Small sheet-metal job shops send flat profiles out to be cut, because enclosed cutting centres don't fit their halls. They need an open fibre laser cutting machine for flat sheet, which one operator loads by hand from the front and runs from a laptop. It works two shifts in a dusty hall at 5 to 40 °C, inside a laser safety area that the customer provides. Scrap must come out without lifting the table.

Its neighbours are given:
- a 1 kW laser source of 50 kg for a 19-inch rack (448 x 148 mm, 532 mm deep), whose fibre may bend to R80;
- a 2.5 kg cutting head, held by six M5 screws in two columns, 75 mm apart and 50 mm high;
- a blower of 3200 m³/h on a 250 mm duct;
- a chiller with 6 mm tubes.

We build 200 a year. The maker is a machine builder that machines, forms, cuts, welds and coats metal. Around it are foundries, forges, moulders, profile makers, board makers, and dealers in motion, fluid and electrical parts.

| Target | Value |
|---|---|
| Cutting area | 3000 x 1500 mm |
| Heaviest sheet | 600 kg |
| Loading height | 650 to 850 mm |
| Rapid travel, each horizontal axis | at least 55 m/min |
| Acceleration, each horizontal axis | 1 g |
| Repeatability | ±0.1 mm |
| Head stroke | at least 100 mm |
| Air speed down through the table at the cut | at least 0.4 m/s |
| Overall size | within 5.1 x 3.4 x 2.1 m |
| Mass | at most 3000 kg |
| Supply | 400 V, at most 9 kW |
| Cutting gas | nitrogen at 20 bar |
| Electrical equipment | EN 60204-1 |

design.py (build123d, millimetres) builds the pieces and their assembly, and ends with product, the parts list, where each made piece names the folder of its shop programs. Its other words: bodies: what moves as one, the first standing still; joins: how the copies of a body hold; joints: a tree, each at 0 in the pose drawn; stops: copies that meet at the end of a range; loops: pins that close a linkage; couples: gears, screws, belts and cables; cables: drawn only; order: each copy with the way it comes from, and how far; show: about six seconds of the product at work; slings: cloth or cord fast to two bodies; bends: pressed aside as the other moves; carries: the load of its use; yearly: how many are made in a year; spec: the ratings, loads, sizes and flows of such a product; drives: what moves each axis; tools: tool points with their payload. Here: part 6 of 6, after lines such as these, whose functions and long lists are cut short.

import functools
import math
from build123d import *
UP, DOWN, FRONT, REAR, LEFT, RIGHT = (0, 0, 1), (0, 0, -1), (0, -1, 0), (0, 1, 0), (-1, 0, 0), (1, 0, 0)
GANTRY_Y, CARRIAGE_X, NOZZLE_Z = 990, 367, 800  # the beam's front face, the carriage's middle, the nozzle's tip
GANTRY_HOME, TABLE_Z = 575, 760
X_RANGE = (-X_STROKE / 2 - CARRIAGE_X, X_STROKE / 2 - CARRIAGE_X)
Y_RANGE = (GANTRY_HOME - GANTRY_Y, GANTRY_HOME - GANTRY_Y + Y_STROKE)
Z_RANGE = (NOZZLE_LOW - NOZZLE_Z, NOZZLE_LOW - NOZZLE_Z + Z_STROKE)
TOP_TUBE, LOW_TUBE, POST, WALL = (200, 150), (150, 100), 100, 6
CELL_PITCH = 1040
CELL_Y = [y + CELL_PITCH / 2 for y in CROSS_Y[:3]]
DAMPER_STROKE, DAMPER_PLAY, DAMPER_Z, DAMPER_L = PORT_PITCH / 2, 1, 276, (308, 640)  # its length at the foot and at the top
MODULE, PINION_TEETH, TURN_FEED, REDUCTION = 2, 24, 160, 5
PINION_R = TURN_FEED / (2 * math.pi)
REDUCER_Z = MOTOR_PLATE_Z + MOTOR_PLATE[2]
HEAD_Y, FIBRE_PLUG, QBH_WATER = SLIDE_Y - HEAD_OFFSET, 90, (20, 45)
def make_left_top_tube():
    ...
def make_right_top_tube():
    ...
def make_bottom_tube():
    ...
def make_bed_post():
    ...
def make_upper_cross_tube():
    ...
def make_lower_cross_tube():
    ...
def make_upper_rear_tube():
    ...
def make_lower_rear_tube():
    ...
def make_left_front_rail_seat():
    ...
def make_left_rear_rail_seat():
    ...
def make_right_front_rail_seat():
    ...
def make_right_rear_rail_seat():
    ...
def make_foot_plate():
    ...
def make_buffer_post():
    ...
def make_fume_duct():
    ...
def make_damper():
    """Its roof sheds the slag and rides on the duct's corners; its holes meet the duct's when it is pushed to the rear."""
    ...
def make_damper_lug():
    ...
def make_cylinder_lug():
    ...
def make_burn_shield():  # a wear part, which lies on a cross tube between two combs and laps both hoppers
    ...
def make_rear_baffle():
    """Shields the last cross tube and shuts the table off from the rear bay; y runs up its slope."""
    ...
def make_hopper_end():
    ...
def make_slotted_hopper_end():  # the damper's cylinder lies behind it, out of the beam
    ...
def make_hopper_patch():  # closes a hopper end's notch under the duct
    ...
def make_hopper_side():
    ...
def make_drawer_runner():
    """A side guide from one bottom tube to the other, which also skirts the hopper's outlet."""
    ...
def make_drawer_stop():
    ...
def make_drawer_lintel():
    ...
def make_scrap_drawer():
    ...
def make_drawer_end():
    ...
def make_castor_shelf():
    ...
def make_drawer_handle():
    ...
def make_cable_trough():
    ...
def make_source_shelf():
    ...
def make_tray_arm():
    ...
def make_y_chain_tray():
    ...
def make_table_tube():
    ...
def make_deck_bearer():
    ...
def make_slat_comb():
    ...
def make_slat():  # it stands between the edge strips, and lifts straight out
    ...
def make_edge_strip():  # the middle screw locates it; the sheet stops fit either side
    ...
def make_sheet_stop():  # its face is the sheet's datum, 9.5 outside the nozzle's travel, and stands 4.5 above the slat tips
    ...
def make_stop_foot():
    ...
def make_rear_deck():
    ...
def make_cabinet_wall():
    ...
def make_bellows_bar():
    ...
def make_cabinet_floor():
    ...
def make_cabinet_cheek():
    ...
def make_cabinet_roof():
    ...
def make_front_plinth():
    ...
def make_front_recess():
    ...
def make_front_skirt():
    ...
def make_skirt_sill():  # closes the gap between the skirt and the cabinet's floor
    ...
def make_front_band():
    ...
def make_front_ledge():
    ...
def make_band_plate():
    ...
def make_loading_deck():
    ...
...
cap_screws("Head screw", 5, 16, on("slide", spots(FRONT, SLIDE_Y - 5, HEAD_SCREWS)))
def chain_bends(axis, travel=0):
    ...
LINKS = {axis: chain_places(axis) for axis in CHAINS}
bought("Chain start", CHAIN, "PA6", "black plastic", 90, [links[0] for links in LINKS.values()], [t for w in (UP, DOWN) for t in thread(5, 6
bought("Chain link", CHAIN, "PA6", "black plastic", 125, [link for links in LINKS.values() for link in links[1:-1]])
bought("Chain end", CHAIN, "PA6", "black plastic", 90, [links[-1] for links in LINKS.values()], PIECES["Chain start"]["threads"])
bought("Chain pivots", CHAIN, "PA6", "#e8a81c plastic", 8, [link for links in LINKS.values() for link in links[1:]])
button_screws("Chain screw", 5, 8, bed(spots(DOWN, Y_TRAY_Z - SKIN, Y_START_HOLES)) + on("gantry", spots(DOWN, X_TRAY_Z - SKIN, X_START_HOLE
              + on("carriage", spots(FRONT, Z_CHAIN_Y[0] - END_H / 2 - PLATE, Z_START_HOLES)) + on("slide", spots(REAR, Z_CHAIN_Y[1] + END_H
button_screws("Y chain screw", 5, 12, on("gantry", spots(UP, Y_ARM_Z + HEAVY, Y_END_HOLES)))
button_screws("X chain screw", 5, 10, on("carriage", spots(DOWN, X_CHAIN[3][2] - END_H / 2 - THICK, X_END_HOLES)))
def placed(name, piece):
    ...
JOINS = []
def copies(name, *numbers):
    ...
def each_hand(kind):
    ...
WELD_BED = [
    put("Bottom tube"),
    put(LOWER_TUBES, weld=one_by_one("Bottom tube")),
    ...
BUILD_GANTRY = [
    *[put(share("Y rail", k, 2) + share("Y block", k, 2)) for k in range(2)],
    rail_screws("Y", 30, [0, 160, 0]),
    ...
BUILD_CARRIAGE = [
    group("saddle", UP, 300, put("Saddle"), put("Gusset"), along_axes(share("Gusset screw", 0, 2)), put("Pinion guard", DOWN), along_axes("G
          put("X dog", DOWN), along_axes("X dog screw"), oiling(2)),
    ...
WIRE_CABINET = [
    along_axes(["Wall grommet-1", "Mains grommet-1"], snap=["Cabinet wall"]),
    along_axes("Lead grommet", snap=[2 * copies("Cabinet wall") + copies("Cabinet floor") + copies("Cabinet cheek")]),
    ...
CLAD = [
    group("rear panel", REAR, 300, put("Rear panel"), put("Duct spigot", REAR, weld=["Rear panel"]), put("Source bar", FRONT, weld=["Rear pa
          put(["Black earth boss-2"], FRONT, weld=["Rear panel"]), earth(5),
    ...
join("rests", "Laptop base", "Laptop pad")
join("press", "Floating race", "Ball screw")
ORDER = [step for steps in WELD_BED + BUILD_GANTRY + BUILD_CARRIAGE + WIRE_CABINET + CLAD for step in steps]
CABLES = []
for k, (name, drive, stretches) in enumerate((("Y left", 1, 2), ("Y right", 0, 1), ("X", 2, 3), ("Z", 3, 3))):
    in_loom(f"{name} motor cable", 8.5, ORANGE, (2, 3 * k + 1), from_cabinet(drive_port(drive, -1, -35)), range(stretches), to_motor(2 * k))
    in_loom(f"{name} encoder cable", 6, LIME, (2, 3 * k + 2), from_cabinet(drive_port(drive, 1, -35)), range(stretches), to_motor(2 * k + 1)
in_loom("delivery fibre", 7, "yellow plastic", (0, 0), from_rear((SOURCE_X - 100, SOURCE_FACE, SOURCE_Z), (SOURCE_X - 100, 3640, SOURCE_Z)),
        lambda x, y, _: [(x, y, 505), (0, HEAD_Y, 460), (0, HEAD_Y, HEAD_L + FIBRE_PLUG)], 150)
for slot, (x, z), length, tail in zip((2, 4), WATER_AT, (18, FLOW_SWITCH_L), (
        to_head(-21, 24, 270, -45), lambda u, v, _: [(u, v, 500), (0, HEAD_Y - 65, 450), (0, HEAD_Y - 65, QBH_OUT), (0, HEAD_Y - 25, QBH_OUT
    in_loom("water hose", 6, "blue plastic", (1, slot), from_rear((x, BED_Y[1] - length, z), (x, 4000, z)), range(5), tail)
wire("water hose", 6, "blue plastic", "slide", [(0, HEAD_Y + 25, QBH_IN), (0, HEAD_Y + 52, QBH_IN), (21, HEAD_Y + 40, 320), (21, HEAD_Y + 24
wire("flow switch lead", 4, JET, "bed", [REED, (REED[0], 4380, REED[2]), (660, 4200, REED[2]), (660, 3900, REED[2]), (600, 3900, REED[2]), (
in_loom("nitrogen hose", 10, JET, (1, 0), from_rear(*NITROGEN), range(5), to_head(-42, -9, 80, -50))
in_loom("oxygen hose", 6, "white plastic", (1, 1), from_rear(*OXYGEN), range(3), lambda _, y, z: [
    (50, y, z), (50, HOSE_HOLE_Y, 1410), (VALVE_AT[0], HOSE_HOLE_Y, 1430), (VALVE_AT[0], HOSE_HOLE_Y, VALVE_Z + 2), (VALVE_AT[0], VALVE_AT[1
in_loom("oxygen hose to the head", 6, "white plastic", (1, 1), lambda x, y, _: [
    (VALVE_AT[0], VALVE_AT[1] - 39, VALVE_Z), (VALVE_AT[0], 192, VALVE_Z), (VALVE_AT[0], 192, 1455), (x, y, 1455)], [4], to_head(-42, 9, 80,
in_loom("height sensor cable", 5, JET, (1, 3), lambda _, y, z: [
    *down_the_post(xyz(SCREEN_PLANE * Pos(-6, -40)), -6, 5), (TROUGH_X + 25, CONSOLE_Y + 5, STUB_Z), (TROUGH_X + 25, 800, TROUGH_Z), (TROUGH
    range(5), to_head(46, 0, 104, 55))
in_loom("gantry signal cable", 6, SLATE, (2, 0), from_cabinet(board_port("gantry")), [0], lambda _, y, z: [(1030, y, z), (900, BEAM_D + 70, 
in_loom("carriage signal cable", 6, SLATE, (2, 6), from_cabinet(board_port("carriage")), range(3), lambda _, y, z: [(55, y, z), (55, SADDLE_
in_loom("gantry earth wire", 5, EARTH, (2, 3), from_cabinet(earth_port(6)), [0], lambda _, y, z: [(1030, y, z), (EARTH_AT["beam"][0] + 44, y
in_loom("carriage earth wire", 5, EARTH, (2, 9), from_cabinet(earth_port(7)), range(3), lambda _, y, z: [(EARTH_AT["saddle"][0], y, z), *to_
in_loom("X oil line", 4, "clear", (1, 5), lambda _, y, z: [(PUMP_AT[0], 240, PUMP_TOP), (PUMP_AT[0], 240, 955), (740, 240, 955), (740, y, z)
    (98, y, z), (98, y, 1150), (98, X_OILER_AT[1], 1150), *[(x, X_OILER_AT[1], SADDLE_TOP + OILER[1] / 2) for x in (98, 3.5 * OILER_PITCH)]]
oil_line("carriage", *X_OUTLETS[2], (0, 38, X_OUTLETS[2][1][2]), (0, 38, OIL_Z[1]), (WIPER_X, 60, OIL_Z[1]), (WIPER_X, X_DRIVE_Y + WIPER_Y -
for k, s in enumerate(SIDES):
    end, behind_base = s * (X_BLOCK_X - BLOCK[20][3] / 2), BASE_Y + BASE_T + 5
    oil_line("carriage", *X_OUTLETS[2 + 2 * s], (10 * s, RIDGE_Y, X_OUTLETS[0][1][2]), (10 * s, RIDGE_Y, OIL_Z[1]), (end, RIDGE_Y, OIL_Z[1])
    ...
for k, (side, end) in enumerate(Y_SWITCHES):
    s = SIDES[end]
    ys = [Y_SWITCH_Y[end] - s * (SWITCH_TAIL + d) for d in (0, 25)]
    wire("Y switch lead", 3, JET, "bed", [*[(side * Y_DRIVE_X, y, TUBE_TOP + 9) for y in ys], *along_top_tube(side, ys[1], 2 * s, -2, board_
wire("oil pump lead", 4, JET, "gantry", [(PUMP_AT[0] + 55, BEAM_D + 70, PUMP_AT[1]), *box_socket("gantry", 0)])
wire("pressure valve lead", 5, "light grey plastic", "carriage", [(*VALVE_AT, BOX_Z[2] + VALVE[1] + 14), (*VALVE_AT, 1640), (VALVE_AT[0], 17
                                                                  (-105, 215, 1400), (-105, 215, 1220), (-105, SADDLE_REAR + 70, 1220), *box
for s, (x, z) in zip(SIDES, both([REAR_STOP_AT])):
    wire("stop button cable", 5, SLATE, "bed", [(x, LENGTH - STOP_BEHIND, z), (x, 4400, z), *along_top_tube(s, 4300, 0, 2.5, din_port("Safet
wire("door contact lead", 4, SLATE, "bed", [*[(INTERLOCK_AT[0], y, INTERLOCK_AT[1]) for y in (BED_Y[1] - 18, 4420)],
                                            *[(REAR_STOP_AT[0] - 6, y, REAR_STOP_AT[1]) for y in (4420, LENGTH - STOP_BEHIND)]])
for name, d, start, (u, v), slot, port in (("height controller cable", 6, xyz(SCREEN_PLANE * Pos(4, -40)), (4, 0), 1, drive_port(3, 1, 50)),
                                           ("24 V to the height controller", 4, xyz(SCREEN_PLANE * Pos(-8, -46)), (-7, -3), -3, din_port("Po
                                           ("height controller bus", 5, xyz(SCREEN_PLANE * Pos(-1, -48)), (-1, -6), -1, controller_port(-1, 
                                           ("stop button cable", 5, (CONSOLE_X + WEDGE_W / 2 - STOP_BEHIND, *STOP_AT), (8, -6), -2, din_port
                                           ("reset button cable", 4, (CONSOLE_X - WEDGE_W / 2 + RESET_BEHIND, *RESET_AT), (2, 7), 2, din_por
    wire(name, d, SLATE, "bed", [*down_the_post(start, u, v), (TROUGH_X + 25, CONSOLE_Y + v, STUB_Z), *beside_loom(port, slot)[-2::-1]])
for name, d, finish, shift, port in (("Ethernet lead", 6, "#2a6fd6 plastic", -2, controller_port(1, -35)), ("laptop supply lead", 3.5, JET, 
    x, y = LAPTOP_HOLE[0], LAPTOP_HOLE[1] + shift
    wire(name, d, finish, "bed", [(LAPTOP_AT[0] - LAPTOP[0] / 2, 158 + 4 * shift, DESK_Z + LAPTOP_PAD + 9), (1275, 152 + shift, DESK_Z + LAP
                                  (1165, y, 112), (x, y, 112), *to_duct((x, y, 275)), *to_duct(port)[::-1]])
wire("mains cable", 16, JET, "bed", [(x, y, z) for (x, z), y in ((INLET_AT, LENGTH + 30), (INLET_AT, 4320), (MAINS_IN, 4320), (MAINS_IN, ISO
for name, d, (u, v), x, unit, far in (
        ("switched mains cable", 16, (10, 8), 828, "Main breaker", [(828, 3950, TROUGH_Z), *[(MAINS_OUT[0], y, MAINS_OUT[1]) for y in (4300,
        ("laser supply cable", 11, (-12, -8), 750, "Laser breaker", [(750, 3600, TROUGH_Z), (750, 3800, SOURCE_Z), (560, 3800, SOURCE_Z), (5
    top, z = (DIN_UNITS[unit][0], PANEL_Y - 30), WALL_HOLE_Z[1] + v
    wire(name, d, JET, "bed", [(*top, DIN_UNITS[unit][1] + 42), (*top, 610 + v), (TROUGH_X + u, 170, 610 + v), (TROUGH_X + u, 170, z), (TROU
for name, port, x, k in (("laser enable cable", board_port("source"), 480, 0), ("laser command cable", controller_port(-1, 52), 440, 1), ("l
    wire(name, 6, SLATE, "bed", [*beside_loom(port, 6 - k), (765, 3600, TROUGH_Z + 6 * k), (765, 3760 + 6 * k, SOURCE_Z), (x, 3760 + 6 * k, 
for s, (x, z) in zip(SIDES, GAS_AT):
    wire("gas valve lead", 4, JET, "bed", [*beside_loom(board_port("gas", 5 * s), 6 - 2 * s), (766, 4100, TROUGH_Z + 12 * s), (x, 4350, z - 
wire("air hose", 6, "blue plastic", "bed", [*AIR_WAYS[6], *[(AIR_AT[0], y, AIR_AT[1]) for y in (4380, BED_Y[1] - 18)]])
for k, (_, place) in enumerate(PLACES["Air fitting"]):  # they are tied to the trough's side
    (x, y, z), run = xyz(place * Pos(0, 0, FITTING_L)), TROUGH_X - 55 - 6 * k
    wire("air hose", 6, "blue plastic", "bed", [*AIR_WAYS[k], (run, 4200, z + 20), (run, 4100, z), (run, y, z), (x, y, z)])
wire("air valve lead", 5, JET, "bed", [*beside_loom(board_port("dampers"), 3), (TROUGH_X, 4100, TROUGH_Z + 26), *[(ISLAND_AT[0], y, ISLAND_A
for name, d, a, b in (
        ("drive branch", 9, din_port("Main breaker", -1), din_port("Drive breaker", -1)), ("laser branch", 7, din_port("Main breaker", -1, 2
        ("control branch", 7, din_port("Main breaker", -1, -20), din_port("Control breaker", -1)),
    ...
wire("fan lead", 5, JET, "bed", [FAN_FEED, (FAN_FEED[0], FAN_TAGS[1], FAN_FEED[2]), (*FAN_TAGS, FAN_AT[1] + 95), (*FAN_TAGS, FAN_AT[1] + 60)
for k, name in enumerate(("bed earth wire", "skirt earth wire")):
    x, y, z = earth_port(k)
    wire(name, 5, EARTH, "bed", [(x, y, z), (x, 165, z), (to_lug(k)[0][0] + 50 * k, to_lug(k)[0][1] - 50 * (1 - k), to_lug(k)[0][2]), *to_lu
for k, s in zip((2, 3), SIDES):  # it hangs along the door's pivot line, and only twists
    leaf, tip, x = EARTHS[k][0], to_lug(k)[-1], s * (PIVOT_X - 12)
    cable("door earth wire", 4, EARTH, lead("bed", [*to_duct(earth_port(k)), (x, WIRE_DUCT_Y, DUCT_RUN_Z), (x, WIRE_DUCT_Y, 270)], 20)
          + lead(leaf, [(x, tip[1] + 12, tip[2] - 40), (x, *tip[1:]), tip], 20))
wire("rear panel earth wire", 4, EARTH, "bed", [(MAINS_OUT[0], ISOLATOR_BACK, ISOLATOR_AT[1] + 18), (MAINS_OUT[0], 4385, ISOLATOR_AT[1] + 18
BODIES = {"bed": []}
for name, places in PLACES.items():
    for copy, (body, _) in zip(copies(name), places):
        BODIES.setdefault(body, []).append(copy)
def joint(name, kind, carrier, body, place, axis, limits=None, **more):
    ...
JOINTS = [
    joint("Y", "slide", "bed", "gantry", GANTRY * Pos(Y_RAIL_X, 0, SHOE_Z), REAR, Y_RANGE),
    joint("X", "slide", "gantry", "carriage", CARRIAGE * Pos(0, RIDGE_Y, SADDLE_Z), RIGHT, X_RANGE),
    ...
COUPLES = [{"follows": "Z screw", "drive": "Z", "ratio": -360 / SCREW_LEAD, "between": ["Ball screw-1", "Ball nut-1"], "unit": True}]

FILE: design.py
for k, (name, (_, rack_at, carrier, x, axis)) in enumerate(RACK_DRIVES.items()):
    sense = rack_at.x_axis.direction.dot(Vector(REAR if axis == "Y" else RIGHT))
    JOINTS += [joint(f"{name} {part}", "hinge", carrier, f"{name} {part}", rack_at * Pos(x, PINION_R, z), UP) for part, z in (("pinion", REDUCER_Z), ("rotor", MOTOR_Z))]
    COUPLES += [{"follows": f"{name} pinion", "drive": axis, "ratio": -round(sense) * 360 / TURN_FEED, "between": [f"Pinion-{k + 1}", f"{axis} rack-{k % 2 + 1}"]},
                {"follows": f"{name} rotor", "drive": f"{name} pinion", "ratio": REDUCTION, "between": [f"Reducer input-{k + 1}", f"Reducer output-{k + 1}"], "unit": True}]
for axis, links in LINKS.items():
    JOINTS += [joint(body, "hinge", before, body, place, -place.y_axis.direction, (-1.2 - bend, 29 - bend), limp=True)
               for (before, _), (body, place), bend in zip(links, links[1:], chain_bends(axis))]
LOOPS = [{"between": [links[-2][0], links[-1][0]], "at": xyz(links[-1][1]), "axis": xyz(links[-1][1].y_axis.direction)} for links in LINKS.values()]


def pose(*travels):
    move = dict(zip("XYZ", (round(t, 1) for t in travels)))
    for damper, y in zip(DAMPERS, CELL_Y):
        move[damper] = DAMPER_STROKE * (any(travels) and abs(GANTRY_Y + HEAD_Y + move["Y"] - y) < (CELL_PITCH + POST) / 2)
    for axis in "XYZ":
        turns = [b - a for a, b in zip(chain_bends(axis), chain_bends(axis, move[axis]))]
        move.update({f"{axis} chain {k + 1}": round(turns[k], 3) for k in range(1, len(turns) - 1)})
    return move


def glide(a, b, steps, seconds):
    return [{"move": pose(*(u + (v - u) * (k + 1) / steps for u, v in zip(a, b))), "seconds": seconds / steps, "steady": True} for k in range(steps)]


RAISED, CUTTING = Z_RANGE[1] - 10, TABLE_Z + 4 - NOZZLE_Z
DISC = [(-600 + 300 * math.cos(k * math.pi / 10), 1400 + 300 * math.sin(k * math.pi / 10), CUTTING) for k in range(10, 31)]
ABOVE = (*DISC[0][:2], RAISED)
SHOW = [*glide((0, 0, 0), (0, 0, RAISED), 2, 0.3), *glide((0, 0, RAISED), ABOVE, 16, 1.5), *glide(ABOVE, DISC[0], 2, 0.4),
        *[step for a, b in zip(DISC, DISC[1:]) for step in glide(a, b, 1, 0.16)], *glide(DISC[-1], ABOVE, 2, 0.3), *glide(ABOVE, (0, 0, 0), 16, 1.5)]

if __name__ == "__main__":
    assembly = Compound(children=[
        *placed("Pleated bellows front", make_pleated_bellows_front()),  # Pleated bellows front
        *placed("Pleated bellows rear", make_pleated_bellows_rear()),  # Pleated bellows rear
        *placed("Pleated bellows left", make_pleated_bellows_left()),  # Pleated bellows left
        *placed("Pleated bellows right", make_pleated_bellows_right()),  # Pleated bellows right
        *placed("Y bellows screw", make_button_screw(*SCREWS["Y bellows screw"])),  # Y bellows screw
        *placed("Bellows nut", make_bellows_nut()),  # Bellows nut
        *placed("Beam bellows screw", make_button_screw(*SCREWS["Beam bellows screw"])),  # Beam bellows screw
        *placed("Box bellows screw", make_button_screw(*SCREWS["Box bellows screw"])),  # Box bellows screw
        *placed("Left top tube", make_left_top_tube()),  # Left top tube
        *placed("Left front rail seat", make_left_front_rail_seat()),  # Left front rail seat
        *placed("Left rear rail seat", make_left_rear_rail_seat()),  # Left rear rail seat
        *placed("Right top tube", make_right_top_tube()),  # Right top tube
        *placed("Right front rail seat", make_right_front_rail_seat()),  # Right front rail seat
        *placed("Right rear rail seat", make_right_rear_rail_seat()),  # Right rear rail seat
        *placed("Bottom tube", make_bottom_tube()),  # Bottom tube
        *placed("Bed post", make_bed_post()),  # Bed post
        *placed("Lower cross tube", make_lower_cross_tube()),  # Lower cross tube
        *placed("Lower rear tube", make_lower_rear_tube()),  # Lower rear tube
        *placed("Upper cross tube", make_upper_cross_tube()),  # Upper cross tube
        *placed("Upper rear tube", make_upper_rear_tube()),  # Upper rear tube
        *placed("Foot plate", make_foot_plate()),  # Foot plate
        *placed("Buffer post", make_buffer_post()),  # Buffer post
        *placed("Fume duct", make_fume_duct()),  # Fume duct
        *placed("Slotted hopper end", make_slotted_hopper_end()),  # Slotted hopper end
        *placed("Hopper end", make_hopper_end()),  # Hopper end
        *placed("Hopper patch", make_hopper_patch()),  # Hopper patch
        *placed("Hopper side", make_hopper_side()),  # Hopper side
        *placed("Cable trough", make_cable_trough()),  # Cable trough
        *placed("Source shelf", make_source_shelf()),  # Source shelf
        *placed("Tray arm", make_tray_arm()),  # Tray arm
        *placed("Y chain tray", make_y_chain_tray()),  # Y chain tray
        *placed("Tray screw", make_button_screw(*SCREWS["Tray screw"])),  # Tray screw
        *placed("Foot sole", make_foot_sole()),  # Foot sole
        *placed("Levelling foot", make_levelling_foot()),  # Levelling foot
        *placed("Foot nut", make_foot_nut()),  # Foot nut
        *placed("Damper", make_damper()),  # Damper
        *placed("Damper lug", make_damper_lug()),  # Damper lug
        *placed("Cylinder lug", make_cylinder_lug()),  # Cylinder lug
        *placed("Damper cylinder", make_damper_cylinder()),  # Damper cylinder
        *placed("Damper rod", make_damper_rod()),  # Damper rod
        *placed("Cylinder nut", make_barrel_nut()),  # Cylinder nut
        *placed("Air fitting", make_air_fitting()),  # Air fitting
        *placed("Rod joint", make_rod_joint()),  # Rod joint
        *placed("Rod nut", make_rod_nut()),  # Rod nut
        *placed("Drawer runner", make_drawer_runner()),  # Drawer runner
        *placed("Drawer stop", make_drawer_stop()),  # Drawer stop
        *placed("Drawer lintel", make_drawer_lintel()),  # Drawer lintel
        *placed("Scrap drawer", make_scrap_drawer()),  # Scrap drawer
        *placed("Drawer end", make_drawer_end()),  # Drawer end
        *placed("Drawer handle", make_drawer_handle()),  # Drawer handle
        *placed("Castor shelf", make_castor_shelf()),  # Castor shelf
        *placed("Castor bracket", make_castor_bracket()),  # Castor bracket
        *placed("Castor wheel", make_castor_wheel()),  # Castor wheel
        *placed("Castor screw", make_button_screw(*SCREWS["Castor screw"])),  # Castor screw
        *placed("Table tube", make_table_tube()),  # Table tube
        *placed("Deck bearer", make_deck_bearer()),  # Deck bearer
        *placed("Slat comb", make_slat_comb()),  # Slat comb
        *placed("Burn shield", make_burn_shield()),  # Burn shield
        *placed("Rear baffle", make_rear_baffle()),  # Rear baffle
        *placed("Slat", make_slat()),  # Slat
        *placed("Edge strip", make_edge_strip()),  # Edge strip
        *placed("Stop foot", make_stop_foot()),  # Stop foot
        *placed("Sheet stop", make_sheet_stop()),  # Sheet stop
        *placed("Rear deck", make_rear_deck()),  # Rear deck
        *placed("Table screw", make_button_screw(*SCREWS["Table screw"])),  # Table screw
        *placed("Sheet stop screw", make_cap_screw(*SCREWS["Sheet stop screw"])),  # Sheet stop screw
        *placed("Cabinet wall", make_cabinet_wall()),  # Cabinet wall
        *placed("Bellows bar", make_bellows_bar()),  # Bellows bar
        *placed("Cabinet floor", make_cabinet_floor()),  # Cabinet floor
        *placed("Cabinet cheek", make_cabinet_cheek()),  # Cabinet cheek
        *placed("Cabinet roof", make_cabinet_roof()),  # Cabinet roof
        *placed("Front plinth", make_front_plinth()),  # Front plinth
        *placed("Front recess", make_front_recess()),  # Front recess
        *placed("Front skirt", make_front_skirt()),  # Front skirt
        *placed("Skirt sill", make_skirt_sill()),  # Skirt sill
        *placed("Skirt ledge", make_front_ledge()),  # Skirt ledge
        *placed("Front band", make_front_band()),  # Front band
        *placed("Band ledge", make_front_ledge()),  # Band ledge
        *placed("Band plate", make_band_plate()),  # Band plate
        *placed("Loading deck", make_loading_deck()),  # Loading deck
        *placed("Green strip", make_green_strip()),  # Green strip
        *placed("Ball unit", make_ball_unit()),  # Ball unit
        *placed("Ball unit screw", make_button_screw(*SCREWS["Ball unit screw"])),  # Ball unit screw
        *placed("Skirt tab", make_skirt_tab()),  # Skirt tab
        *placed("Skirt screw", make_button_screw(*SCREWS["Skirt screw"])),  # Skirt screw
        *placed("Door rail", make_door_rail()),  # Door rail
        *placed("Door frame", make_door_frame()),  # Door frame
        *placed("Door gasket", make_door_gasket()),  # Door gasket
        *placed("Left door post", make_left_door_post()),  # Left door post
        *placed("Left door", make_left_door()),  # Left door
        *placed("Right door post", make_right_door_post()),  # Right door post
        *placed("Right door", make_right_door()),  # Right door
        *placed("Door pin", make_door_pin()),  # Door pin
        *placed("Door washer", make_door_washer()),  # Door washer
        *placed("Lock body", make_lock_body()),  # Lock body
        *placed("Barrel nut", make_barrel_nut()),  # Barrel nut
        *placed("Lock handle", make_lock_handle()),  # Lock handle
        *placed("Lock tongue", make_lock_tongue()),  # Lock tongue
        *placed("Tongue screw", make_button_screw(*SCREWS["Tongue screw"])),  # Tongue screw
        *placed("Back plate", make_back_plate()),  # Back plate
        *placed("Back plate screw", make_button_screw(*SCREWS["Back plate screw"])),  # Back plate screw

        *placed("Axis drive", make_axis_drive()),  # Axis drive
        *placed("Z drive", make_z_drive()),  # Z drive
        *placed("Drive screw", make_button_screw(*SCREWS["Drive screw"])),  # Drive screw
        *placed("Mains filter", make_mains_filter()),  # Mains filter
        *placed("Motion controller", make_motion_controller()),  # Motion controller
        *placed("Case screw", make_button_screw(*SCREWS["Case screw"])),  # Case screw
        *placed("DIN rail", make_din_rail()),  # DIN rail
        *placed("Main breaker", make_main_breaker()),  # Main breaker
        *placed("Drive breaker", make_drive_breaker()),  # Drive breaker
        *placed("Laser breaker", make_laser_breaker()),  # Laser breaker
        *placed("Control breaker", make_control_breaker()),  # Control breaker
        *placed("Contactor", make_contactor()),  # Contactor
        *placed("Earth terminals", make_earth_terminals()),  # Earth terminals
        *placed("Drive terminals", make_drive_terminals()),  # Drive terminals
        *placed("Z breaker", make_z_breaker()),  # Z breaker
        *placed("Power supply", make_power_supply()),  # Power supply
        *placed("Laptop supply", make_laptop_supply()),  # Laptop supply
        *placed("Safety relay", make_safety_relay()),  # Safety relay
        *placed("Standoff", make_standoff()),  # Standoff
        *placed("Terminal board", make_terminal_board()),  # Terminal board
        *placed("Board screw", make_button_screw(*SCREWS["Board screw"])),  # Board screw
        *placed("Earth boss", make_panel_boss()),  # Earth boss
        *placed("Black earth boss", make_panel_boss()),  # Black earth boss
        *placed("Earth lug", make_earth_lug()),  # Earth lug
        *placed("Earth screw", make_button_screw(*SCREWS["Earth screw"])),  # Earth screw
        *placed("Wire duct", make_wire_duct()),  # Wire duct
        *placed("Duct screw", make_button_screw(*SCREWS["Duct screw"])),  # Duct screw
        *placed("Cabinet fan", make_cabinet_fan()),  # Cabinet fan
        *placed("Inlet filter", make_dust_filter()),  # Inlet filter
        *placed("Fan screw", make_cap_screw(*SCREWS["Fan screw"])),  # Fan screw
        *placed("Outlet filter", make_dust_filter()),  # Outlet filter
        *placed("Filter screw", make_button_screw(*SCREWS["Filter screw"])),  # Filter screw
        *placed("Wall grommet", make_wall_grommet()),  # Wall grommet
        *placed("Mains grommet", make_mains_grommet()),  # Mains grommet
        *placed("Lead grommet", make_lead_grommet()),  # Lead grommet
        *placed("Loom grommet", make_loom_grommet()),  # Loom grommet
        *placed("Left front inset", make_left_front_inset()),  # Left front inset
        *placed("Left front panel", make_left_front_panel()),  # Left front panel
        *placed("Left front band", make_left_front_band()),  # Left front band
        *placed("Left rear inset", make_left_rear_inset()),  # Left rear inset
        *placed("Left rear panel", make_left_rear_panel()),  # Left rear panel
        *placed("Left rear band", make_left_rear_band()),  # Left rear band
        *placed("Right front inset", make_right_front_inset()),  # Right front inset
        *placed("Right front panel", make_right_front_panel()),  # Right front panel
        *placed("Right front band", make_right_front_band()),  # Right front band
        *placed("Right rear inset", make_right_rear_inset()),  # Right rear inset
        *placed("Right rear panel", make_right_rear_panel()),  # Right rear panel
        *placed("Right rear band", make_right_rear_band()),  # Right rear band
        *placed("Front panel edge", make_front_panel_edge()),  # Front panel edge
        *placed("Rear panel edge", make_rear_panel_edge()),  # Rear panel edge
        *placed("Panel boss", make_panel_boss()),  # Panel boss
        *placed("Black boss", make_panel_boss()),  # Black boss
        *placed("Panel screw", make_button_screw(*SCREWS["Panel screw"])),  # Panel screw
        *placed("Band screw", make_button_screw(*SCREWS["Band screw"])),  # Band screw
        *placed("Sill screw", make_button_screw(*SCREWS["Sill screw"])),  # Sill screw
        *placed("Rear panel", make_rear_panel()),  # Rear panel
        *placed("Duct spigot", make_duct_spigot()),  # Duct spigot
        *placed("Rear screw", make_button_screw(*SCREWS["Rear screw"])),  # Rear screw
        *placed("Laser source", make_laser_source()),  # Laser source
        *placed("Source bar", make_source_bar()),  # Source bar
        *placed("Source screw", make_button_screw(*SCREWS["Source screw"])),  # Source screw
        *placed("Gas valve", make_gas_valve()),  # Gas valve
        *placed("Water union", make_water_union()),  # Water union
        *placed("Air union", make_water_union()),  # Air union
        *placed("Flow switch", make_flow_switch()),  # Flow switch
        *placed("Interlock socket", make_interlock_socket()),  # Interlock socket
        *placed("Valve island", make_valve_island()),  # Valve island
        *placed("Island screw", make_button_screw(*SCREWS["Island screw"])),  # Island screw
        *placed("Bulkhead nut", make_bulkhead_nut()),  # Bulkhead nut
        *placed("Mains gland", make_mains_gland()),  # Mains gland
        *placed("Gland nut", make_gland_nut()),  # Gland nut
        *placed("Isolator box", make_isolator_box()),  # Isolator box
        *placed("Isolator plate", make_isolator_plate()),  # Isolator plate
        *placed("Isolator knob", make_isolator_knob()),  # Isolator knob
        *placed("Isolator screw", make_button_screw(*SCREWS["Isolator screw"])),  # Isolator screw
        *placed("Console stub", make_console_stub()),  # Console stub
        *placed("Stub cap", make_stub_cap()),  # Stub cap
        *placed("Console flange", make_console_flange()),  # Console flange
        *placed("Console screw", make_cap_screw(*SCREWS["Console screw"])),  # Console screw
        *placed("Console spur", make_console_spur()),  # Console spur
        *placed("Console post", make_console_post()),  # Console post
        *placed("Console arm", make_console_arm()),  # Console arm
        *placed("Console head", make_console_head()),  # Console head
        *placed("Console sleeve", make_console_sleeve()),  # Console sleeve
        *placed("Sleeve screw", make_button_screw(*SCREWS["Sleeve screw"])),  # Sleeve screw
        *placed("Desk leg", make_desk_leg()),  # Desk leg
        *placed("Round plug", make_round_plug()),  # Round plug
        *placed("Square plug", make_square_plug()),  # Square plug
        *placed("Desk strap", make_desk_strap()),  # Desk strap
        *placed("Desk", make_desk()),  # Desk
        *placed("Desk screw", make_desk_screw()),  # Desk screw
        *placed("Console front", make_console_front()),  # Console front
        *placed("Console back", make_console_back()),  # Console back
        *placed("Left console cheek", make_left_console_cheek()),  # Left console cheek
        *placed("Right console cheek", make_right_console_cheek()),  # Right console cheek
        *placed("Blind grommet", make_blind_grommet()),  # Blind grommet
        *placed("Stop button", make_stop_button()),  # Stop button
        *placed("Reset button", make_reset_button()),  # Reset button
        *placed("Reset nut", make_bulkhead_nut()),  # Reset nut
        *placed("Height controller", make_height_controller()),  # Height controller
        *placed("Screen screw", make_button_screw(*SCREWS["Screen screw"])),  # Screen screw
        *placed("Laptop pad", make_laptop_pad()),  # Laptop pad
        *placed("Laptop base", make_laptop_base()),  # Laptop base
        *placed("Laptop lid", make_laptop_lid()),  # Laptop lid
        *placed("Y rail", make_y_rail()),  # Y rail
        *placed("Y block", make_y_block()),  # Y block
        *placed("X rail", make_x_rail()),  # X rail
        *placed("X block", make_x_block()),  # X block
        *placed("Z rail", make_z_rail()),  # Z rail
        *placed("Z block", make_z_block()),  # Z block
        *placed("Y rail screw", make_cap_screw(*SCREWS["Y rail screw"])),  # Y rail screw
        *placed("X rail screw", make_cap_screw(*SCREWS["X rail screw"])),  # X rail screw
        *placed("Z rail screw", make_cap_screw(*SCREWS["Z rail screw"])),  # Z rail screw
        *placed("Y rack", make_y_rack()),  # Y rack
        *placed("Y rack screw", make_cap_screw(*SCREWS["Y rack screw"])),  # Y rack screw
        *placed("X rack", make_x_rack()),  # X rack
        *placed("X rack screw", make_cap_screw(*SCREWS["X rack screw"])),  # X rack screw
        *placed("Pinion", make_pinion()),  # Pinion
        *placed("Pinion key", make_pinion_key()),  # Pinion key
        *placed("Pinion screw", make_cap_screw(*SCREWS["Pinion screw"])),  # Pinion screw
        *placed("Reducer housing", make_reducer_housing()),  # Reducer housing
        *placed("Reducer output", make_reducer_output()),  # Reducer output
        *placed("Reducer input", make_reducer_input()),  # Reducer input
        *placed("Hub screw", make_cap_screw(*SCREWS["Hub screw"])),  # Hub screw
        *placed("Motor plate", make_motor_plate()),  # Motor plate
        *placed("Reducer screw", make_cap_screw(*SCREWS["Reducer screw"])),  # Reducer screw
        *placed("Slot washer", make_slot_washer()),  # Slot washer
        *placed("Motor plate screw", make_cap_screw(*SCREWS["Motor plate screw"])),  # Motor plate screw
        *placed("Jack block", make_jack_block()),  # Jack block
        *placed("Jack block screw", make_cap_screw(*SCREWS["Jack block screw"])),  # Jack block screw
        *placed("Jack screw", make_jack_screw()),  # Jack screw
        *placed("Jack nut", make_jack_nut()),  # Jack nut
        *placed("Motor screw", make_cap_screw(*SCREWS["Motor screw"])),  # Motor screw
        *placed("Y motor", make_y_motor()),  # Y motor
        *placed("Y rotor", make_y_rotor()),  # Y rotor
        *placed("X motor", make_x_motor()),  # X motor
        *placed("X rotor", make_x_rotor()),  # X rotor
        *placed("Z motor", make_z_motor()),  # Z motor
        *placed("Z rotor", make_z_rotor()),  # Z rotor
        *placed("Motor plug", make_motor_plug()),  # Motor plug
        *placed("Left shoe", make_left_shoe()),  # Left shoe
        *placed("Left inner cover", make_left_inner_cover()),  # Left inner cover
        *placed("Left cover wrap", make_left_cover_wrap()),  # Left cover wrap
        *placed("Left cover side", make_left_cover_side()),  # Left cover side
        *placed("Right shoe", make_right_shoe()),  # Right shoe
        *placed("Right inner cover", make_right_inner_cover()),  # Right inner cover
        *placed("Right cover wrap", make_right_cover_wrap()),  # Right cover wrap
        *placed("Right cover side", make_right_cover_side()),  # Right cover side
        *placed("Y block screw", make_cap_screw(*SCREWS["Y block screw"])),  # Y block screw
        *placed("Y dog", make_y_dog()),  # Y dog
        *placed("Dog screw", make_cap_screw(*SCREWS["Dog screw"])),  # Dog screw
        *placed("Y buffer", make_axis_buffer()),  # Y buffer
        *placed("Seat base", make_seat_base()),  # Seat base
        *placed("Seat rib", make_seat_rib()),  # Seat rib
        *placed("Seat web", make_seat_web()),  # Seat web
        *placed("Seat top", make_seat_top()),  # Seat top
        *placed("Seat dowel", make_seat_dowel()),  # Seat dowel
        *placed("Beam dowel", make_seat_dowel()),  # Beam dowel
        *placed("Seat washer", make_seat_washer()),  # Seat washer
        *placed("Seat screw", make_cap_screw(*SCREWS["Seat screw"])),  # Seat screw
        *placed("Beam", make_beam()),  # Beam
        *placed("Beam screw", make_cap_screw(*SCREWS["Beam screw"])),  # Beam screw
        *placed("Beam end plate", make_beam_end_plate()),  # Beam end plate
        *placed("End plate screw", make_button_screw(*SCREWS["End plate screw"])),  # End plate screw
        *placed("X stop", make_x_stop()),  # X stop
        *placed("X stop screw", make_cap_screw(*SCREWS["X stop screw"])),  # X stop screw
        *placed("X buffer", make_axis_buffer()),  # X buffer
        *placed("Limit switch", make_limit_switch()),  # Limit switch
        *placed("Switch screw", make_cap_screw(*SCREWS["Switch screw"])),  # Switch screw
        *placed("Inner cover screw", make_button_screw(*SCREWS["Inner cover screw"])),  # Inner cover screw
        *placed("Cover arch", make_cover_arch()),  # Cover arch
        *placed("Arch screw", make_button_screw(*SCREWS["Arch screw"])),  # Arch screw
        *placed("Y chain arm", make_y_chain_arm()),  # Y chain arm
        *placed("Arm spacer", make_arm_spacer()),  # Arm spacer
        *placed("Arm screw", make_cap_screw(*SCREWS["Arm screw"])),  # Arm screw
        *placed("X chain tray", make_x_chain_tray()),  # X chain tray
        *placed("Tray bracket", make_tray_bracket()),  # Tray bracket
        *placed("Bracket screw", make_cap_screw(*SCREWS["Bracket screw"])),  # Bracket screw
        *placed("Oil pump", make_oil_pump()),  # Oil pump
        *placed("Sensor box", make_sensor_box()),  # Sensor box
        *placed("Unit screw", make_button_screw(*SCREWS["Unit screw"])),  # Unit screw
        *placed("Mast unit screw", make_button_screw(*SCREWS["Mast unit screw"])),  # Mast unit screw
        *placed("Y oiler", make_y_oiler()),  # Y oiler
        *placed("X oiler", make_x_oiler()),  # X oiler
        *placed("Oiler screw", make_cap_screw(*SCREWS["Oiler screw"])),  # Oiler screw
        *placed("Wiper holder", make_wiper_holder()),  # Wiper holder
        *placed("Wiper felt", make_wiper_felt()),  # Wiper felt
        *placed("Saddle", make_saddle()),  # Saddle
        *placed("Z base", make_z_base()),  # Z base
        *placed("Gusset", make_gusset()),  # Gusset
        *placed("Pinion guard", make_pinion_guard()),  # Pinion guard
        *placed("Guard screw", make_button_screw(*SCREWS["Guard screw"])),  # Guard screw
        *placed("X striker", make_x_striker()),  # X striker
        *placed("Striker screw", make_cap_screw(*SCREWS["Striker screw"])),  # Striker screw
        *placed("X dog", make_y_dog()),  # X dog
        *placed("X dog screw", make_cap_screw(*SCREWS["X dog screw"])),  # X dog screw
        *placed("Saddle block screw", make_cap_screw(*SCREWS["Saddle block screw"])),  # Saddle block screw
        *placed("Base block screw", make_cap_screw(*SCREWS["Base block screw"])),  # Base block screw
        *placed("Gusset screw", make_cap_screw(*SCREWS["Gusset screw"])),  # Gusset screw
        *placed("Base screw", make_cap_screw(*SCREWS["Base screw"])),  # Base screw
        *placed("Z motor mount", make_z_motor_mount()),  # Z motor mount
        *placed("Mount screw", make_cap_screw(*SCREWS["Mount screw"])),  # Mount screw
        *placed("Z motor screw", make_cap_screw(*SCREWS["Z motor screw"])),  # Z motor screw
        *placed("Ball screw", make_ball_screw()),  # Ball screw
        *placed("Ball nut", make_ball_nut()),  # Ball nut
        *placed("Floating support", make_floating_support()),  # Floating support
        *placed("Floating race", make_floating_race()),  # Floating race
        *placed("Fixed support", make_fixed_support()),  # Fixed support
        *placed("Fixed race", make_fixed_race()),  # Fixed race
        *placed("Support screw", make_cap_screw(*SCREWS["Support screw"])),  # Support screw
        *placed("Bearing nut", make_bearing_nut()),  # Bearing nut
        *placed("Coupling", make_coupling()),  # Coupling
        *placed("Z bumper", make_z_bumper()),  # Z bumper
        *placed("Chain mast", make_chain_mast()),  # Chain mast
        *placed("Mast screw", make_cap_screw(*SCREWS["Mast screw"])),  # Mast screw
        *placed("Carriage box", make_carriage_box()),  # Carriage box
        *placed("Box back", make_box_back()),  # Box back
        *placed("Nut plate", make_nut_plate()),  # Nut plate
        *placed("Back screw", make_button_screw(*SCREWS["Back screw"])),  # Back screw
        *placed("Motor hatch", make_motor_hatch()),  # Motor hatch
        *placed("Motor hatch tab", make_nut_plate()),  # Motor hatch tab
        *placed("Motor hatch screw", make_button_screw(*SCREWS["Motor hatch screw"])),  # Motor hatch screw
        *placed("Console hatch", make_console_hatch()),  # Console hatch
        *placed("Console hatch tab", make_nut_plate()),  # Console hatch tab
        *placed("Console hatch screw", make_button_screw(*SCREWS["Console hatch screw"])),  # Console hatch screw
        *placed("Box spacer", make_box_spacer()),  # Box spacer
        *placed("Stay screw", make_button_screw(*SCREWS["Stay screw"])),  # Stay screw
        *placed("Box tab", make_box_tab()),  # Box tab
        *placed("Box screw", make_button_screw(*SCREWS["Box screw"])),  # Box screw
        *placed("Z chain bracket", make_z_chain_bracket()),  # Z chain bracket
        *placed("Pressure valve", make_pressure_valve()),  # Pressure valve
        *placed("Valve screw", make_button_screw(*SCREWS["Valve screw"])),  # Valve screw
        *placed("Hose grommet", make_hose_grommet()),  # Hose grommet
        *placed("Hood wrap", make_hood_wrap()),  # Hood wrap
        *placed("Hood front", make_hood_front()),  # Hood front
        *placed("Hood stripe", make_hood_stripe()),  # Hood stripe
        *placed("Hinge pin half", make_hinge_pin_half()),  # Hinge pin half
        *placed("Hinge cap half", make_hinge_cap_half()),  # Hinge cap half
        *placed("Latch tab", make_latch_tab()),  # Latch tab
        *placed("Keeper tab", make_keeper_tab()),  # Keeper tab
        *placed("Latch body", make_latch_body()),  # Latch body
        *placed("Latch plunger", make_latch_plunger()),  # Latch plunger
        *placed("Latch nut", make_latch_nut()),  # Latch nut
        *placed("Hood stop", make_nut_plate()),  # Hood stop
        *placed("Buffer tab", make_nut_plate()),  # Buffer tab
        *placed("Hood buffer", make_hood_buffer()),  # Hood buffer
        *placed("Z slide", make_z_slide()),  # Z slide
        *placed("Z flag", make_z_flag()),  # Z flag
        *placed("Flag screw", make_button_screw(*SCREWS["Flag screw"])),  # Flag screw
        *placed("Nut housing", make_nut_housing()),  # Nut housing
        *placed("Nut screw", make_cap_screw(*SCREWS["Nut screw"])),  # Nut screw
        *placed("Housing screw", make_cap_screw(*SCREWS["Housing screw"])),  # Housing screw
        *placed("Z block screw", make_cap_screw(*SCREWS["Z block screw"])),  # Z block screw
        *placed("Chain lifter", make_chain_lifter()),  # Chain lifter
        *placed("Lifter screw", make_button_screw(*SCREWS["Lifter screw"])),  # Lifter screw
        *placed("Cutting head", make_cutting_head()),  # Cutting head
        *placed("Fibre plug", make_fibre_plug()),  # Fibre plug
        *placed("Fibre lock ring", make_fibre_lock_ring()),  # Fibre lock ring
        *placed("Nozzle", make_nozzle()),  # Nozzle
        *placed("Head screw", make_cap_screw(*SCREWS["Head screw"])),  # Head screw
        *placed("Chain start", make_chain_start()),  # Chain start
        *placed("Chain link", make_chain_link()),  # Chain link
        *placed("Chain end", make_chain_end()),  # Chain end
        *placed("Chain pivots", make_chain_pivots()),  # Chain pivots
        *placed("Chain screw", make_button_screw(*SCREWS["Chain screw"])),  # Chain screw
        *placed("Y chain screw", make_button_screw(*SCREWS["Y chain screw"])),  # Y chain screw
        *placed("X chain screw", make_button_screw(*SCREWS["X chain screw"])),  # X chain screw
    ])

product = {
    "name": "Fibre laser cutting machine 3015",
    "yearly": 200,

    "pieces": PIECES,
    "bodies": BODIES,
    "joins": JOINS,
    "joints": JOINTS,
    "loops": LOOPS,
    "couples": COUPLES,
    "stops": [{"joint": axis, "at": end, "between": pair} for axis, ends, pairs in (
        ("Y", Y_RANGE, (["Y dog-3", "Y buffer-3"], ["Y dog-4", "Y buffer-4"])),
        ("X", X_RANGE, (["X dog-1", "X buffer-1"], ["X dog-2", "X buffer-2"])),
        ("Z", Z_RANGE, (["Ball nut-1", "Z bumper-1"], ["Ball nut-1", "Z bumper-2"]))) for end, pair in zip(ends, pairs)]
    + [{"joint": body, "at": 0, "between": [f"Drawer end-{2 * k + 2}", f"Drawer stop-{k + 1}"]} for k, body in enumerate(DRAWERS)],
    "bends": [["Door gasket-1", leaf] for leaf in each_hand("door")],
    "slings": [[copy, "bed", "gantry"] for copy in copies("Pleated bellows front") + copies("Pleated bellows rear")]
    + [[f"Pleated bellows {side}-1", "gantry", "carriage"] for side in ("left", "right")],
    # Y: 2 x 7.2 N m x 5 / 25.5 mm, X: 4.8 N m x 5 / 25.5 mm, both less 7% in reducer and rack; Z: 1.27 N m x 2 pi / 10 mm less 10%; peaks are threefold
    "drives": [{"joint": "Y", "by": ["Y motor-2", "Y rotor-2"], "rated": 2630, "peak": 7890, "speed": 1066},  # half of it comes from the slaved twin on the left shoe
               {"joint": "X", "by": ["X motor-1", "X rotor-1"], "rated": 875, "peak": 2625, "speed": 1066},
               {"joint": "Z", "by": ["Z motor-1", "Z rotor-1"], "rated": 715, "peak": 2145, "speed": 500, "brake": True},
               # At 6 bar a cylinder pulls with 247 N, of which 70% are rated
               *[{"joint": body, "by": [f"Damper cylinder-{k + 1}", f"Damper rod-{k + 1}"], "rated": 170, "peak": 247, "speed": 500} for k, body in enumerate(DAMPERS)]],
    "tools": [{"on": "Nozzle-1", "at": xyz(SLIDE * Pos(0, HEAD_Y)), "payload_kg": 2.5}],
    # Supply rails; each cable is drawn as one line for all its cores
    # 400 V three-phase with neutral, 32 A: rear gland, main switch, 5 x 6 mm2 to the main breaker, and from there to three branch breakers.
    # 400 V, C16: filter (20 A), contactor (25 A), drive terminals; from these 2.5 mm2 to each 400 V drive, and one phase with neutral through the C4
    #   breaker to the 230 V Z drive; 4.4 kW of motors take 12 A on the worst phase.
    #   Each motor has its drive, a 4 x 1.5 mm2 motor cable (14 A peak) and an encoder cable, both through the chains to keyed plugs.
    # 230 V, C20: 2.5 mm2 to the source, 16 A. 230 V, C6: 1 mm2 to the 24 V supply and the fan, 1.3 A.
    # 24 V, 10 A, of which 7.7 A are used, ahead of the contactor: the drives' logic, safety relay, height controller, laptop converter and terminal board
    #   (3 A fuse). The board feeds the motion controller, takes the seven limit switches (Y directly, X and Z by the sensor boxes, which also feed oil
    #   pump and pressure valve) and switches both gas valves, the dampers' three air valves, laser enable and the Z brake (two cores of the Z motor cable).
    #   The controller gives the source its modulation and 0 to 10 V.
    # The head's amplifier goes to the height controller, and that to the Z drive.
    # The three stop buttons and the safety area's door contacts, which plug in at the rear panel, lie in series
    #   on the safety relay's two channels (EN 60204-1, stop category 1). Its instant contacts open the source's
    #   interlock and give controller and drives the quick stop, which takes 0.1 s and 48 mm. Its delayed contacts, after 0.2 s, drop contactor, safe
    #   torque off and the Z brake, which closes. It arms again only by the reset button, and only if the contactor has dropped.
    #   The flow switch lies in series with the source's interlock.
    # Earth: bed, skirt, each door, each drive, beam and saddle have their own wire from the earth terminals, and the rear panel one from the main switch's box.
    "cables": CABLES,
    "order": ORDER,
    "show": SHOW,
    "carries": [{"on": copies("Slat"), "newtons": 6000}],
    "spec": {"grams": 2500000,
             "volts": 400, "watts": 9000,
             "flows": [{"of": "nitrogen", "bar": 20, "in": xyz(SLIDE * Pos(0, HEAD_Y, 70)), "out": xyz(SLIDE * Pos(0, HEAD_Y, 1)), "bore": 1.5}]},
}
